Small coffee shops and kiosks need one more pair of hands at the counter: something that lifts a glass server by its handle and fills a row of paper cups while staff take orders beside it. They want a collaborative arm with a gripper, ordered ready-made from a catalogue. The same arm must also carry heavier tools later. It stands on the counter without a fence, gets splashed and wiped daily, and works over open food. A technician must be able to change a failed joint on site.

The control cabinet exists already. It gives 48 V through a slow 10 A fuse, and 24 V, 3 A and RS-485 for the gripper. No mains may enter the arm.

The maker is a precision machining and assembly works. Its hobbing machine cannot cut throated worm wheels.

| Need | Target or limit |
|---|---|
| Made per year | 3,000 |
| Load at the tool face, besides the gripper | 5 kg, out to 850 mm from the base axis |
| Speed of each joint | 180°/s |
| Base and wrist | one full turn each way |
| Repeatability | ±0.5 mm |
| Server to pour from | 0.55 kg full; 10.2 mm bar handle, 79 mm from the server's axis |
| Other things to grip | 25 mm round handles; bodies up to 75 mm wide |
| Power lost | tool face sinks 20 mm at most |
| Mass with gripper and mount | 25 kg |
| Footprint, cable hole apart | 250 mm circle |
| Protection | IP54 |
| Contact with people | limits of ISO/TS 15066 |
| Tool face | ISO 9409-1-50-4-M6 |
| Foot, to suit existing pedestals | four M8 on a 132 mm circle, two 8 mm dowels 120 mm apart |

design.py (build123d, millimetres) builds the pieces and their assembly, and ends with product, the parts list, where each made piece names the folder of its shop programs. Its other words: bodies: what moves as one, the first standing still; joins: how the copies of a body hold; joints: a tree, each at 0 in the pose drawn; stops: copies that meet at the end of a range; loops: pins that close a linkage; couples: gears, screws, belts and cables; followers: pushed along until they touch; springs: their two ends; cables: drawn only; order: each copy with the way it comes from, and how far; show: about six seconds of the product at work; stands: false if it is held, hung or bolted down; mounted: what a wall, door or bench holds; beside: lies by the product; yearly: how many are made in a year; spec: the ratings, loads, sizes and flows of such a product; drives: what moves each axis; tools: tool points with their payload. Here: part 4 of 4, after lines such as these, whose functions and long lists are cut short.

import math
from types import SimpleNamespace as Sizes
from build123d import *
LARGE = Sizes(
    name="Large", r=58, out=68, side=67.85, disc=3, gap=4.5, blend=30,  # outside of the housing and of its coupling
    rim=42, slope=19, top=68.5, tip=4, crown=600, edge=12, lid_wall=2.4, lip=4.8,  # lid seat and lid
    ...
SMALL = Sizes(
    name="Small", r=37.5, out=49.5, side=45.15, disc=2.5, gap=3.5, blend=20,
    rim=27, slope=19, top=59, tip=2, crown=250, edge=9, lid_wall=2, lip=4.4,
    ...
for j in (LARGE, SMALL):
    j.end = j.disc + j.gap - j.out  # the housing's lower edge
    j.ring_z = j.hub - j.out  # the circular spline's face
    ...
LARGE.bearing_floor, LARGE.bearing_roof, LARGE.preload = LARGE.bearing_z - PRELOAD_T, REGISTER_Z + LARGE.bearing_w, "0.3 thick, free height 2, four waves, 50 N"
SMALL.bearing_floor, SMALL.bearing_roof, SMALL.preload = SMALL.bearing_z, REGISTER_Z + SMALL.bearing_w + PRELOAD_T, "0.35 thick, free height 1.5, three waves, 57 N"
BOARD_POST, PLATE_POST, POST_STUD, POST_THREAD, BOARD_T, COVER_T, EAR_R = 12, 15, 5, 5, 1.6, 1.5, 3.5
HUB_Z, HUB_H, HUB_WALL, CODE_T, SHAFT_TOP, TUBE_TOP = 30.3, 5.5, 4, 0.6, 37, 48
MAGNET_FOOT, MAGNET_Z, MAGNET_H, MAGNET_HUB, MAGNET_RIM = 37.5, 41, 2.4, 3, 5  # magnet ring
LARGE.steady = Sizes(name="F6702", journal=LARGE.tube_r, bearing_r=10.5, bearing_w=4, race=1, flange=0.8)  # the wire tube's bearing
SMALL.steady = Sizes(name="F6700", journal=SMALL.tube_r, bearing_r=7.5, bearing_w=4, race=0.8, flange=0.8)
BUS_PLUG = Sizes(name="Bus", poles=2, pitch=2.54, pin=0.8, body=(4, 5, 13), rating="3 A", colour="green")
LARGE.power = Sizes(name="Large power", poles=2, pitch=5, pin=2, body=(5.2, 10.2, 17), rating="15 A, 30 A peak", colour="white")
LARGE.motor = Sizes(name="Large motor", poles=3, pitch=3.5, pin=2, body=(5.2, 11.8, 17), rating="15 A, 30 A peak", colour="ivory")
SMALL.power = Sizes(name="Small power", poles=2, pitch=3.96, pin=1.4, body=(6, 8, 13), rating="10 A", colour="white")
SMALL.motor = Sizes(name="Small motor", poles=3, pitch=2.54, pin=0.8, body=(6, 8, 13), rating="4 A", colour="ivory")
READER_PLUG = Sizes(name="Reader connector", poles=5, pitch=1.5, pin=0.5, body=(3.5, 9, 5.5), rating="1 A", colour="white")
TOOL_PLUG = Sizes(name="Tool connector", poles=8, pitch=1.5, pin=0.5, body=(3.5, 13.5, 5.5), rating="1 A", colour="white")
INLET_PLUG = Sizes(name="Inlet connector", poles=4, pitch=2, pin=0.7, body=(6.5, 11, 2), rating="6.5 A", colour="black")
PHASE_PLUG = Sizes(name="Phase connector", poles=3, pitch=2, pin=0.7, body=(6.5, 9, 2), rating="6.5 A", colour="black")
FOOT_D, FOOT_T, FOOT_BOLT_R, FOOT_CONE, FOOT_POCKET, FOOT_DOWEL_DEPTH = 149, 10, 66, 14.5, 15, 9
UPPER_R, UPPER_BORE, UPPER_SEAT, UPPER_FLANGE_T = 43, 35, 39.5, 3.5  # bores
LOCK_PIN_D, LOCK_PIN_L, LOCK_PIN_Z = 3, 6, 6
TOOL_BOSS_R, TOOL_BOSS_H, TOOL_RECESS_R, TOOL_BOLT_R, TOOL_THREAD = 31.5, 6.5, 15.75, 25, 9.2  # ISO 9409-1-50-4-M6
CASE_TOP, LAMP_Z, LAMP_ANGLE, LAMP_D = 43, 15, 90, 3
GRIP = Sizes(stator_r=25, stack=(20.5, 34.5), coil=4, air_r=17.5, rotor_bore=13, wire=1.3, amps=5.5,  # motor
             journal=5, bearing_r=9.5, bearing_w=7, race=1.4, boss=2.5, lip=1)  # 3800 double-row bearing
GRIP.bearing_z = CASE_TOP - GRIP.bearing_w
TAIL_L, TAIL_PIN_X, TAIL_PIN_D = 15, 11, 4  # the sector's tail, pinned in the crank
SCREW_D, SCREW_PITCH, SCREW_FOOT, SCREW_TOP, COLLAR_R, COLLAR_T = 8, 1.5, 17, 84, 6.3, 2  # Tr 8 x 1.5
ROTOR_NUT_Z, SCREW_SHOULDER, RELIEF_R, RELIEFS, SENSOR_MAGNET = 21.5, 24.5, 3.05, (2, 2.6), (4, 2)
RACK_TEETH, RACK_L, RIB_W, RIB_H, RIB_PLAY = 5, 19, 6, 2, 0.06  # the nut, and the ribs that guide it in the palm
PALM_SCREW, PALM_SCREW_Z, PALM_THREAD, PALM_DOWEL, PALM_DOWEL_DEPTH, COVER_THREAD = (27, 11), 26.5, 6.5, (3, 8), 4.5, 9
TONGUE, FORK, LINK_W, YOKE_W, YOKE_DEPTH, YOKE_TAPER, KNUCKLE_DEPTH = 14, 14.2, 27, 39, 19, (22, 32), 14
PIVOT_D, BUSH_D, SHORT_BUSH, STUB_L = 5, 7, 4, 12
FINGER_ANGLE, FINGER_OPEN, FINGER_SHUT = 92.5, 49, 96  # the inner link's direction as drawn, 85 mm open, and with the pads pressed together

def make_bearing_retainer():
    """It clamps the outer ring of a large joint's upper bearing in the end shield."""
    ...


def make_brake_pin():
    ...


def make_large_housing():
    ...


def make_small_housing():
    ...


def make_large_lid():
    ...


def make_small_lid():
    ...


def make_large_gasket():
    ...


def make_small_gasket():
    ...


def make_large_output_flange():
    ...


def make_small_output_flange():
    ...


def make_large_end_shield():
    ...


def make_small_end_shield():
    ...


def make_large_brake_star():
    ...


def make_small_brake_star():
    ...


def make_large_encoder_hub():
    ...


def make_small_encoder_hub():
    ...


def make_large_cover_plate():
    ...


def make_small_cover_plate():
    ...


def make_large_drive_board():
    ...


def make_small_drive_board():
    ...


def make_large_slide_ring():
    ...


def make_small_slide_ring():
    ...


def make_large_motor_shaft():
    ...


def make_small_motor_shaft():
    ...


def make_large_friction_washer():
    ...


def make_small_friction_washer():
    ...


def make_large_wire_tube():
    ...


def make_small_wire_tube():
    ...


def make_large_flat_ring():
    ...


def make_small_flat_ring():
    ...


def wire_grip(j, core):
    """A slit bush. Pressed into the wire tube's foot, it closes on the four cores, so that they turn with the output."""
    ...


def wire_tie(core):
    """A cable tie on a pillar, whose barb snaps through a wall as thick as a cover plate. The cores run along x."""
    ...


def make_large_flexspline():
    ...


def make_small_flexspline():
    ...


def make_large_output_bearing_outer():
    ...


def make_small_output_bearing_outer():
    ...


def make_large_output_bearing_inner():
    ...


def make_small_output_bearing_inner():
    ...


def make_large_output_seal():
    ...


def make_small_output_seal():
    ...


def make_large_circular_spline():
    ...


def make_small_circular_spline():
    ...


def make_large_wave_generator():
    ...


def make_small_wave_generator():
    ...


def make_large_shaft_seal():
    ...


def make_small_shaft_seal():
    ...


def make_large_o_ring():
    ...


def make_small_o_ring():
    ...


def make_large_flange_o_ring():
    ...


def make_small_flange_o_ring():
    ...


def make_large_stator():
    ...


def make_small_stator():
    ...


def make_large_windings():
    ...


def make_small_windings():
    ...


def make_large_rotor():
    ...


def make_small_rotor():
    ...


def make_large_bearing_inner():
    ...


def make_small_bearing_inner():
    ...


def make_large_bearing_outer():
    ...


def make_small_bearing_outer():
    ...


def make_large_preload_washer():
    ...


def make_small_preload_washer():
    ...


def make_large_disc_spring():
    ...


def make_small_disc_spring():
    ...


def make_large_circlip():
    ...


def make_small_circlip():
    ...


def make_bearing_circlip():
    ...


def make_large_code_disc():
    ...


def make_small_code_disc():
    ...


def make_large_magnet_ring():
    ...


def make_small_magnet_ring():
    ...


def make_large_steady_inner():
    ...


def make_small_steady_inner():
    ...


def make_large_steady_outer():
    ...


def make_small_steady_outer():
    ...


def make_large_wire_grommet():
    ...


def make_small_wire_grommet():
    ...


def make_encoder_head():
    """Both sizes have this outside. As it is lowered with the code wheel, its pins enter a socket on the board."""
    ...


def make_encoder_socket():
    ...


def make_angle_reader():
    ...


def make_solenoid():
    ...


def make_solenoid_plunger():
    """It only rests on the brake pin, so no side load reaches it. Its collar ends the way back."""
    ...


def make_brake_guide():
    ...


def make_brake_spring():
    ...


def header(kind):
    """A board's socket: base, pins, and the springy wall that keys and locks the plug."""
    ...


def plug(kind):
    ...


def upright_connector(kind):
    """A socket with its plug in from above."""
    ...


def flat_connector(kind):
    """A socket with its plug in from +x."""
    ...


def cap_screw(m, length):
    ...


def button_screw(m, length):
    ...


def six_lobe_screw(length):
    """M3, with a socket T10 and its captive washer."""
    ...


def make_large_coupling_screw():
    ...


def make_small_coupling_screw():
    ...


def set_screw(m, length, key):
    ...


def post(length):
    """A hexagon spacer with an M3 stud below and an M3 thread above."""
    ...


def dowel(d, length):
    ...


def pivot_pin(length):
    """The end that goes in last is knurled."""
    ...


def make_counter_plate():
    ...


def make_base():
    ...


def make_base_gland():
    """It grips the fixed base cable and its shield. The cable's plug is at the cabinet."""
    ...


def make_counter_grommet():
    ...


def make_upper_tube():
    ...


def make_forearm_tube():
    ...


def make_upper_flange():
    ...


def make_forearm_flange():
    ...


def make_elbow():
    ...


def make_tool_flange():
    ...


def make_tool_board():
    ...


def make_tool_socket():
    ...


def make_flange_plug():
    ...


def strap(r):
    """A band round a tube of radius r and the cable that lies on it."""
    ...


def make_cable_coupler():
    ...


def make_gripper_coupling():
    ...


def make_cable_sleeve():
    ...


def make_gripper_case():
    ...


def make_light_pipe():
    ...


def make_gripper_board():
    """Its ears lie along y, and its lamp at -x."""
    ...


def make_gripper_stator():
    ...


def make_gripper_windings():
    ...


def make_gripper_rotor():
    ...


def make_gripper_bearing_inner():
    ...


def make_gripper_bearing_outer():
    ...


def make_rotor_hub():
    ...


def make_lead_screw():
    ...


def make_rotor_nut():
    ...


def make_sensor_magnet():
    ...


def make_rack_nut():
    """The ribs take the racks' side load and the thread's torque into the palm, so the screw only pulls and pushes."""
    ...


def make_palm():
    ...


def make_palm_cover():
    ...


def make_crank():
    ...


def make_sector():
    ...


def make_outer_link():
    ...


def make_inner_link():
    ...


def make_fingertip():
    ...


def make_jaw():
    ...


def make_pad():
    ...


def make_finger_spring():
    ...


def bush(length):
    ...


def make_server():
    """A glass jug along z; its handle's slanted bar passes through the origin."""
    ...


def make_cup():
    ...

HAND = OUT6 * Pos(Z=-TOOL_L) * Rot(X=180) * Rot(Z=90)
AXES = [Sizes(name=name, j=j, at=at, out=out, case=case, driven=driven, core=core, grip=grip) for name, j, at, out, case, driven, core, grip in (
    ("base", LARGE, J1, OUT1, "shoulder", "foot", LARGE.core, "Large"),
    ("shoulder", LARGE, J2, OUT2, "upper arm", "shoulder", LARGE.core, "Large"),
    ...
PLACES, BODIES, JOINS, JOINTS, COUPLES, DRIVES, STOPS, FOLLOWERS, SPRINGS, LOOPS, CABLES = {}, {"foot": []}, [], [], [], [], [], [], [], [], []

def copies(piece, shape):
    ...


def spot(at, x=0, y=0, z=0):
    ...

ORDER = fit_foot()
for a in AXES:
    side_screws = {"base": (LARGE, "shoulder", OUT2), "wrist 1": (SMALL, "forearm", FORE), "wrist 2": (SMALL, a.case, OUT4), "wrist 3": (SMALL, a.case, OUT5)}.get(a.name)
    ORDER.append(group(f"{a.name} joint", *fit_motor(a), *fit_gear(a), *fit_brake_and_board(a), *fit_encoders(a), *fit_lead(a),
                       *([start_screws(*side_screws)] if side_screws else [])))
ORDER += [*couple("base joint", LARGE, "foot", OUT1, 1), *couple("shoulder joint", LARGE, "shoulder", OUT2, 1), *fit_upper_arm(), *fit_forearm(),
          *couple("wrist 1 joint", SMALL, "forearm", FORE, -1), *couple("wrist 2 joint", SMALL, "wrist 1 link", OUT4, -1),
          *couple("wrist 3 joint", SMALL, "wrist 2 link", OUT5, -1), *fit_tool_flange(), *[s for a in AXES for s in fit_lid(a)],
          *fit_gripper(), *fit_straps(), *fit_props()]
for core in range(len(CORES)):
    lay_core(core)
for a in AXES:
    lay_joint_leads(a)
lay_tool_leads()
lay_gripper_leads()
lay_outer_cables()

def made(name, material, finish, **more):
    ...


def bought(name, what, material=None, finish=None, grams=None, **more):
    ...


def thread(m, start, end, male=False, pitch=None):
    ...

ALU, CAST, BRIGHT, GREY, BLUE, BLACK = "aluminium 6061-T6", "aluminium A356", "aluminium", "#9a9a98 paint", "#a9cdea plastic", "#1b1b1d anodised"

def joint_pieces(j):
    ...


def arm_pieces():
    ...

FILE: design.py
def gripper_pieces():
    motor = f"frameless torque motor 50 x 14, bore 26, 24 V, 1400 rpm, 0.42 N m at 2.7 A, 0.85 N m at {GRIP.amps} A for seconds"
    bearing = f"double-row angular ball bearing 3800, {2 * GRIP.journal} x {2 * GRIP.bearing_r:g} x {GRIP.bearing_w}, sealed"
    pieces = {}
    for name in ("Gripper coupling", "Gripper case", "Palm", "Palm cover", "Outer link", "Inner link", "Jaw"):
        pieces |= made(name, ALU, BLACK)
    for length in (28, 30):
        pieces |= bought(f"Pivot pin {length}", f"knurled pin {PIVOT_D} x {length}, knurl at one end", "stainless steel", "stainless steel", round(0.155 * length, 1))
    for name, d, length in (("Sector pin", TAIL_PIN_D, TONGUE), ("Stub pin", PIVOT_D, STUB_L), ("Palm dowel", *PALM_DOWEL)):
        pieces |= bought(name, f"ISO2338 {d}x{length}", finish="stainless steel")
    return (pieces | made("Crank", "aluminium 7075-T6", BRIGHT) | made("Sector", "alloy steel 42CrMo4", "nickel") | made("Rotor hub", ALU, BRIGHT)
            | made("Lead screw", "stainless steel 303", "stainless steel",
                   threads=[thread(SCREW_D, (0, 0, SCREW_TOP), (0, 0, CASE_TOP + COLLAR_T + RELIEFS[1]), True, SCREW_PITCH),
                            thread(SCREW_D, (0, 0, SCREW_FOOT), (0, 0, SCREW_SHOULDER - RELIEFS[0]), True)])
            | made("Rack nut", "phosphor bronze", "bronze", threads=[thread(SCREW_D, (0, 0, RACK_L / 2), (0, 0, -RACK_L / 2), pitch=SCREW_PITCH)])
            | made("Pad", "rubber NBR", "black rubber") | made("Fingertip", "aluminium 7075-T6", BLACK) | made("Gripper board", "FR4", "green plastic")
            | bought("Gripper stator", motor, "electrical steel", "grey steel", 69) | bought("Gripper windings", motor, "copper", "copper", 43)
            | bought("Gripper rotor", motor, "steel", "steel", 49)
            | bought("Gripper bearing inner", bearing, "bearing steel", "steel", 2.5) | bought("Gripper bearing outer", bearing, "bearing steel", "steel", 5.5)
            | bought("Rotor nut", f"ISO4035 M{SCREW_D}", finish="stainless steel")
            | bought("Sensor magnet", "MAGNET {}x{}".format(*SENSOR_MAGNET))  # magnetised across its diameter
            | bought("Finger spring", "torsion spring 0.7 x 7.9, 6 coils, preloaded 45 degrees", "spring steel", "steel", 0.5, flexible=True)
            | bought("Pivot bush", "wrapped bush 5 x 7 x 14", "bronze", "bronze", 2) | bought("Short bush", "wrapped bush 5 x 7 x 4", "bronze", "bronze", 0.6)
            | bought("Tool dowel", "ISO2338 6x10")
            | bought("Cable sleeve", "barbed strain relief, moulded on the 5 mm cable", "TPE", "light grey plastic", 0.6)
            | bought("Light pipe", "light pipe 3 x 12.5", "PC", "#7f9cff plastic", 0.12)
            | bought("Server", "glass coffee server 360 ml", "glass", "clear", 190, prop=True) | bought("Cup", "paper cup 120 ml", "card", "#dcae5e paint", 4, prop=True))


# Shown faster than it runs: in service the controller holds every point under 0.25 m/s.
POURING = [((-1.7, 27.1, -38.1, -45.5, -5.8, 10.2), 0.7), ((6.4, -7.2, 10.4, 6.2, 1.2, 8.5), 0.9), ((0, 18.8, -31.2, -45, -12.3, 22.1), 0.7),
           ((12.8, -20, 29.3, 17, 2.7, 11.9), 0.9), ((15, 5, -15, -45, 90, -60), 0.8), ((20, 5, -15, 120, 90, -225), 1.3), ((20.1, -28.2, -37.4, 110.5, 95, -271.1), 1)]

if __name__ == "__main__":
    assembly = Compound(children=[
        *copies("Large housing", make_large_housing()),  # Large housing
        *copies("Large lid", make_large_lid()),  # Large lid
        *copies("Large gasket", make_large_gasket()),  # Large gasket
        *copies("Large output flange", make_large_output_flange()),  # Large output flange
        *copies("Large motor shaft", make_large_motor_shaft()),  # Large motor shaft
        *copies("Large end shield", make_large_end_shield()),  # Large end shield
        *copies("Large wire tube", make_large_wire_tube()),  # Large wire tube
        *copies("Large brake star", make_large_brake_star()),  # Large brake star
        *copies("Large encoder hub", make_large_encoder_hub()),  # Large encoder hub
        *copies("Large cover plate", make_large_cover_plate()),  # Large cover plate
        *copies("Large drive board", make_large_drive_board()),  # Large drive board
        *copies("Large friction washer", make_large_friction_washer()),  # Large friction washer
        *copies("Large slide ring", make_large_slide_ring()),  # Large slide ring
        *copies("Large flat ring", make_large_flat_ring()),  # Large flat ring
        *copies("Large flexspline", make_large_flexspline()),  # Large flexspline
        *copies("Large output bearing outer", make_large_output_bearing_outer()),  # Large output bearing outer
        *copies("Large output bearing inner", make_large_output_bearing_inner()),  # Large output bearing inner
        *copies("Large output seal", make_large_output_seal()),  # Large output seal
        *copies("Large circular spline", make_large_circular_spline()),  # Large circular spline
        *copies("Large wave generator", make_large_wave_generator()),  # Large wave generator
        *copies("Large shaft seal", make_large_shaft_seal()),  # Large shaft seal
        *copies("Large O-ring", make_large_o_ring()),  # Large O-ring
        *copies("Large flange O-ring", make_large_flange_o_ring()),  # Large flange O-ring
        *copies("Large stator", make_large_stator()),  # Large stator
        *copies("Large windings", make_large_windings()),  # Large windings
        *copies("Large rotor", make_large_rotor()),  # Large rotor
        *copies("Large bearing inner", make_large_bearing_inner()),  # Large bearing inner
        *copies("Large bearing outer", make_large_bearing_outer()),  # Large bearing outer
        *copies("Large preload washer", make_large_preload_washer()),  # Large preload washer
        *copies("Large disc spring", make_large_disc_spring()),  # Large disc spring
        *copies("Large circlip", make_large_circlip()),  # Large circlip
        *copies("Large code disc", make_large_code_disc()),  # Large code disc
        *copies("Large magnet ring", make_large_magnet_ring()),  # Large magnet ring
        *copies("Large encoder head", make_encoder_head()),  # Large encoder head
        *copies("Large steady inner", make_large_steady_inner()),  # Large steady inner
        *copies("Large steady outer", make_large_steady_outer()),  # Large steady outer
        *copies("Large power header", header(LARGE.power)),  # Large power header
        *copies("Large power plug", plug(LARGE.power)),  # Large power plug
        *copies("Large motor header", header(LARGE.motor)),  # Large motor header
        *copies("Large motor plug", plug(LARGE.motor)),  # Large motor plug
        *copies("Large wire grommet", make_large_wire_grommet()),  # Large wire grommet
        *copies("Large wire grip", wire_grip(LARGE, LARGE.core)),  # Large wire grip
        *copies("Elbow wire grip", wire_grip(LARGE, SMALL.core)),  # Elbow wire grip
        *copies("Large wire tie", wire_tie(LARGE.core)),  # Large wire tie
        *copies("Bearing retainer", make_bearing_retainer()),  # Bearing retainer
        *copies("Bearing circlip", make_bearing_circlip()),  # Bearing circlip
        *copies("Large lid post", post(LARGE.top_post)),  # Large lid post
        *copies("Large grease plug", six_lobe_screw(LARGE.plug_l)),  # Large grease plug
        *copies("Large coupling screw", make_large_coupling_screw()),  # Large coupling screw
        *copies("Small housing", make_small_housing()),  # Small housing
        *copies("Small lid", make_small_lid()),  # Small lid
        *copies("Small gasket", make_small_gasket()),  # Small gasket
        *copies("Small output flange", make_small_output_flange()),  # Small output flange
        *copies("Small motor shaft", make_small_motor_shaft()),  # Small motor shaft
        *copies("Small end shield", make_small_end_shield()),  # Small end shield
        *copies("Small wire tube", make_small_wire_tube()),  # Small wire tube
        *copies("Small brake star", make_small_brake_star()),  # Small brake star
        *copies("Small encoder hub", make_small_encoder_hub()),  # Small encoder hub
        *copies("Small cover plate", make_small_cover_plate()),  # Small cover plate
        *copies("Small drive board", make_small_drive_board()),  # Small drive board
        *copies("Small friction washer", make_small_friction_washer()),  # Small friction washer
        *copies("Small slide ring", make_small_slide_ring()),  # Small slide ring
        *copies("Small flat ring", make_small_flat_ring()),  # Small flat ring
        *copies("Small flexspline", make_small_flexspline()),  # Small flexspline
        *copies("Small output bearing outer", make_small_output_bearing_outer()),  # Small output bearing outer
        *copies("Small output bearing inner", make_small_output_bearing_inner()),  # Small output bearing inner
        *copies("Small output seal", make_small_output_seal()),  # Small output seal
        *copies("Small circular spline", make_small_circular_spline()),  # Small circular spline
        *copies("Small wave generator", make_small_wave_generator()),  # Small wave generator
        *copies("Small shaft seal", make_small_shaft_seal()),  # Small shaft seal
        *copies("Small O-ring", make_small_o_ring()),  # Small O-ring
        *copies("Small flange O-ring", make_small_flange_o_ring()),  # Small flange O-ring
        *copies("Small stator", make_small_stator()),  # Small stator
        *copies("Small windings", make_small_windings()),  # Small windings
        *copies("Small rotor", make_small_rotor()),  # Small rotor
        *copies("Small bearing inner", make_small_bearing_inner()),  # Small bearing inner
        *copies("Small bearing outer", make_small_bearing_outer()),  # Small bearing outer
        *copies("Small preload washer", make_small_preload_washer()),  # Small preload washer
        *copies("Small disc spring", make_small_disc_spring()),  # Small disc spring
        *copies("Small circlip", make_small_circlip()),  # Small circlip
        *copies("Small code disc", make_small_code_disc()),  # Small code disc
        *copies("Small magnet ring", make_small_magnet_ring()),  # Small magnet ring
        *copies("Small encoder head", make_encoder_head()),  # Small encoder head
        *copies("Small steady inner", make_small_steady_inner()),  # Small steady inner
        *copies("Small steady outer", make_small_steady_outer()),  # Small steady outer
        *copies("Small power header", header(SMALL.power)),  # Small power header
        *copies("Small power plug", plug(SMALL.power)),  # Small power plug
        *copies("Small motor header", header(SMALL.motor)),  # Small motor header
        *copies("Small motor plug", plug(SMALL.motor)),  # Small motor plug
        *copies("Small wire grommet", make_small_wire_grommet()),  # Small wire grommet
        *copies("Small wire grip", wire_grip(SMALL, SMALL.core)),  # Small wire grip
        *copies("Small wire tie", wire_tie(SMALL.core)),  # Small wire tie
        *copies("Small lid post", post(SMALL.top_post)),  # Small lid post
        *copies("Small grease plug", six_lobe_screw(SMALL.plug_l)),  # Small grease plug
        *copies("Small coupling screw", make_small_coupling_screw()),  # Small coupling screw
        *copies("Counter plate", make_counter_plate()),  # Counter plate
        *copies("Base", make_base()),  # Base
        *copies("Upper tube", make_upper_tube()),  # Upper tube
        *copies("Upper flange", make_upper_flange()),  # Upper flange
        *copies("Elbow", make_elbow()),  # Elbow
        *copies("Forearm tube", make_forearm_tube()),  # Forearm tube
        *copies("Forearm flange", make_forearm_flange()),  # Forearm flange
        *copies("Tool flange", make_tool_flange()),  # Tool flange
        *copies("Tool board", make_tool_board()),  # Tool board
        *copies("Brake pin", make_brake_pin()),  # Brake pin
        *copies("Brake spring", make_brake_spring()),  # Brake spring
        *copies("Solenoid", make_solenoid()),  # Solenoid
        *copies("Solenoid plunger", make_solenoid_plunger()),  # Solenoid plunger
        *copies("Brake guide", make_brake_guide()),  # Brake guide
        *copies("Encoder socket", make_encoder_socket()),  # Encoder socket
        *copies("Angle reader", make_angle_reader()),  # Angle reader
        *copies("Reader connector", upright_connector(READER_PLUG)),  # Reader connector
        *copies("Board post", post(BOARD_POST)),  # Board post
        *copies("Plate post", post(PLATE_POST)),  # Plate post
        *copies("Set screw M2x3", set_screw(2, MAGNET_HUB, 0.9)),  # Set screw M2x3
        *copies("Set screw M3x4", set_screw(3, HUB_WALL, 1.5)),  # Set screw M3x4
        *copies("Base dowel", dowel(8, 18)),  # Base dowel
        *copies("Lock pin", dowel(LOCK_PIN_D, LOCK_PIN_L)),  # Lock pin
        *copies("Base gland", make_base_gland()),  # Base gland
        *copies("Cable coupler", make_cable_coupler()),  # Cable coupler
        *copies("Counter grommet", make_counter_grommet()),  # Counter grommet
        *copies("Tool socket", make_tool_socket()),  # Tool socket
        *copies("Flange plug", make_flange_plug()),  # Flange plug
        *copies("Upper strap", strap(UPPER_R)),  # Upper strap
        *copies("Forearm strap", strap(SMALL.r)),  # Forearm strap
        *copies("Bus header", header(BUS_PLUG)),  # Bus header
        *copies("Bus plug", plug(BUS_PLUG)),  # Bus plug
        *copies("Tool connector", upright_connector(TOOL_PLUG)),  # Tool connector
        *copies("Inlet connector", flat_connector(INLET_PLUG)),  # Inlet connector
        *copies("Phase connector", flat_connector(PHASE_PLUG)),  # Phase connector
        *copies("Screw M2x5", cap_screw(2, 5)),  # Screw M2x5
        *copies("Screw M3x10", cap_screw(3, 10)),  # Screw M3x10
        *copies("Screw M3x18", cap_screw(3, 18)),  # Screw M3x18
        *copies("Screw M3x22", cap_screw(3, 22)),  # Screw M3x22
        *copies("Screw M4x12", cap_screw(4, 12)),  # Screw M4x12
        *copies("Screw M4x14", cap_screw(4, 14)),  # Screw M4x14
        *copies("Screw M4x30", cap_screw(4, 30)),  # Screw M4x30
        *copies("Screw M6x12", cap_screw(6, 12)),  # Screw M6x12
        *copies("Screw M8x20", cap_screw(8, 20)),  # Screw M8x20
        *copies("Button screw M3x6", button_screw(3, 6)),  # Button screw M3x6
        *copies("Button screw M3x16", button_screw(3, 16)),  # Button screw M3x16
        *copies("Button screw M4x14", button_screw(4, 14)),  # Button screw M4x14
        *copies("Gripper coupling", make_gripper_coupling()),  # Gripper coupling
        *copies("Gripper case", make_gripper_case()),  # Gripper case
        *copies("Palm", make_palm()),  # Palm
        *copies("Outer link", make_outer_link()),  # Outer link
        *copies("Inner link", make_inner_link()),  # Inner link
        *copies("Jaw", make_jaw()),  # Jaw
        *copies("Lead screw", make_lead_screw()),  # Lead screw
        *copies("Rack nut", make_rack_nut()),  # Rack nut
        *copies("Sector", make_sector()),  # Sector
        *copies("Rotor hub", make_rotor_hub()),  # Rotor hub
        *copies("Pivot pin 28", pivot_pin(28)),  # Pivot pin 28
        *copies("Pivot pin 30", pivot_pin(30)),  # Pivot pin 30
        *copies("Sector pin", dowel(TAIL_PIN_D, TONGUE)),  # Sector pin
        *copies("Stub pin", dowel(PIVOT_D, STUB_L)),  # Stub pin
        *copies("Palm dowel", dowel(*PALM_DOWEL)),  # Palm dowel
        *copies("Palm cover", make_palm_cover()),  # Palm cover
        *copies("Crank", make_crank()),  # Crank
        *copies("Pad", make_pad()),  # Pad
        *copies("Fingertip", make_fingertip()),  # Fingertip
        *copies("Gripper board", make_gripper_board()),  # Gripper board
        *copies("Gripper stator", make_gripper_stator()),  # Gripper stator
        *copies("Gripper windings", make_gripper_windings()),  # Gripper windings
        *copies("Gripper rotor", make_gripper_rotor()),  # Gripper rotor
        *copies("Gripper bearing inner", make_gripper_bearing_inner()),  # Gripper bearing inner
        *copies("Gripper bearing outer", make_gripper_bearing_outer()),  # Gripper bearing outer
        *copies("Rotor nut", make_rotor_nut()),  # Rotor nut
        *copies("Sensor magnet", make_sensor_magnet()),  # Sensor magnet
        *copies("Finger spring", make_finger_spring()),  # Finger spring
        *copies("Pivot bush", bush(TONGUE)),  # Pivot bush
        *copies("Short bush", bush(SHORT_BUSH)),  # Short bush
        *copies("Tool dowel", dowel(6, 10)),  # Tool dowel
        *copies("Cable sleeve", make_cable_sleeve()),  # Cable sleeve
        *copies("Light pipe", make_light_pipe()),  # Light pipe
        *copies("Server", make_server()),  # Server
        *copies("Cup", make_cup()),  # Cup
    ])

product = {
    "name": "Six-axis collaborative arm with a two-finger gripper, pouring coffee",
    "yearly": 3000,
    "pieces": joint_pieces(LARGE) | joint_pieces(SMALL) | arm_pieces() | gripper_pieces(),
    "bodies": BODIES,
    "joins": JOINS,
    "joints": JOINTS,
    "stops": STOPS,
    "followers": FOLLOWERS,
    "loops": LOOPS,
    "couples": COUPLES,
    "springs": SPRINGS,
    "drives": DRIVES,
    "tools": [{"on": "Tool flange-1", "at": spot(HAND), "payload_kg": 5}],
    # 48 V, 15 A peak: from the cabinet, whose slow 10 A fuse, stop button and contactors cut it, through the base gland, then red and black from board to board.
    # Braking: the cabinet's chopper lies on the arm's side of fuse and contactors, and runs on the rail itself. From 52 V it switches in 2.2 ohm, 100 W, 2 kJ.
    # That takes 1.2 kW, as all six joints give at peak torque and full speed; a loaded shoulder sinks with 250 W, and a whole stop is under 300 J.
    # If the rail still passes 60 V (base cable pulled), each board opens its bridge and drops its pin at once, and the slipping stars take the motion.
    # The motors' own voltage stays under the rail's; a 58 V suppressor diode on each board takes what the windings hold, and keeps the rail under 80 V.
    # Every core and power plug bears the fuse's 10 A; the tool board's smaller inlet has a 1 A fuse behind it.
    # No mains enters the arm; the base cable's shield earths the base through the gland.
    # RS-485: white and black beside it. The tool board and the gripper's board each end their line with 120 ohm, and a board in reset only listens.
    # On each drive board one converter makes 12 V, 0.5 A for the gate drivers, and a second 3.3 V, 0.3 A from that.
    # Each motor: its board's three half bridges, by the green, yellow and blue leads; 16.5 A peak in the large joints, 4 A in the wrists.
    # A large board's six hybrid capacitors bear 8 A of ripple; its bridge draws 5 A at 11 A, and 7.4 A at peak.
    # Each brake solenoid: soldered to the board, between a slow 250 mA fuse on 48 V and a low-side switch, which gives 1 A for 30 ms and then chops it to 0.1 A.
    # A capacitor couples that switch's signal, so a stuck output lets go within 0.1 s; a shorted switch blows the fuse within 3 s, the coil 50 K warmer. Either way the brake falls in.
    # Each encoder head: the controller's counter, by its pins in a socket. Each angle reader: the controller's SPI, by the grey lead.
    # 24 V, 0.6 A: from the tool board's converter to the M8 socket, by the grey lead in the flange.
    # 24 V, 3 A peak, and RS-485 for the gripper: fused in the cabinet, by the outer grey cable. Its board makes 12 V and 3.3 V,
    # drives the motor by three half bridges and three leads, limited to 0.77 A for 0.12 N m, and reads the lead screw's magnet with a chip under it.
    "cables": CABLES,
    "order": ORDER,
    "show": [*[{"move": dict(zip([a.name for a in AXES], angles)), "seconds": seconds} for angles, seconds in POURING],
             {"move": {"right finger": FINGER_OPEN - FINGER_ANGLE, "right curl": 0, "left curl": 0}, "seconds": 0.6}],
    "stands": False,
    "mounted": ["Counter plate-1", "Counter grommet-1"],
    "beside": [f"Cup-{k + 1}" for k in range(4)],
    "spec": {"grams": 20700,
             "ip": 54,
             "volts": 48, "watts": 200, "mates": [["Tool flange-1", f"PCD {2 * TOOL_BOLT_R}"], ["Base-1", f"PCD {2 * FOOT_BOLT_R}"]]},
}
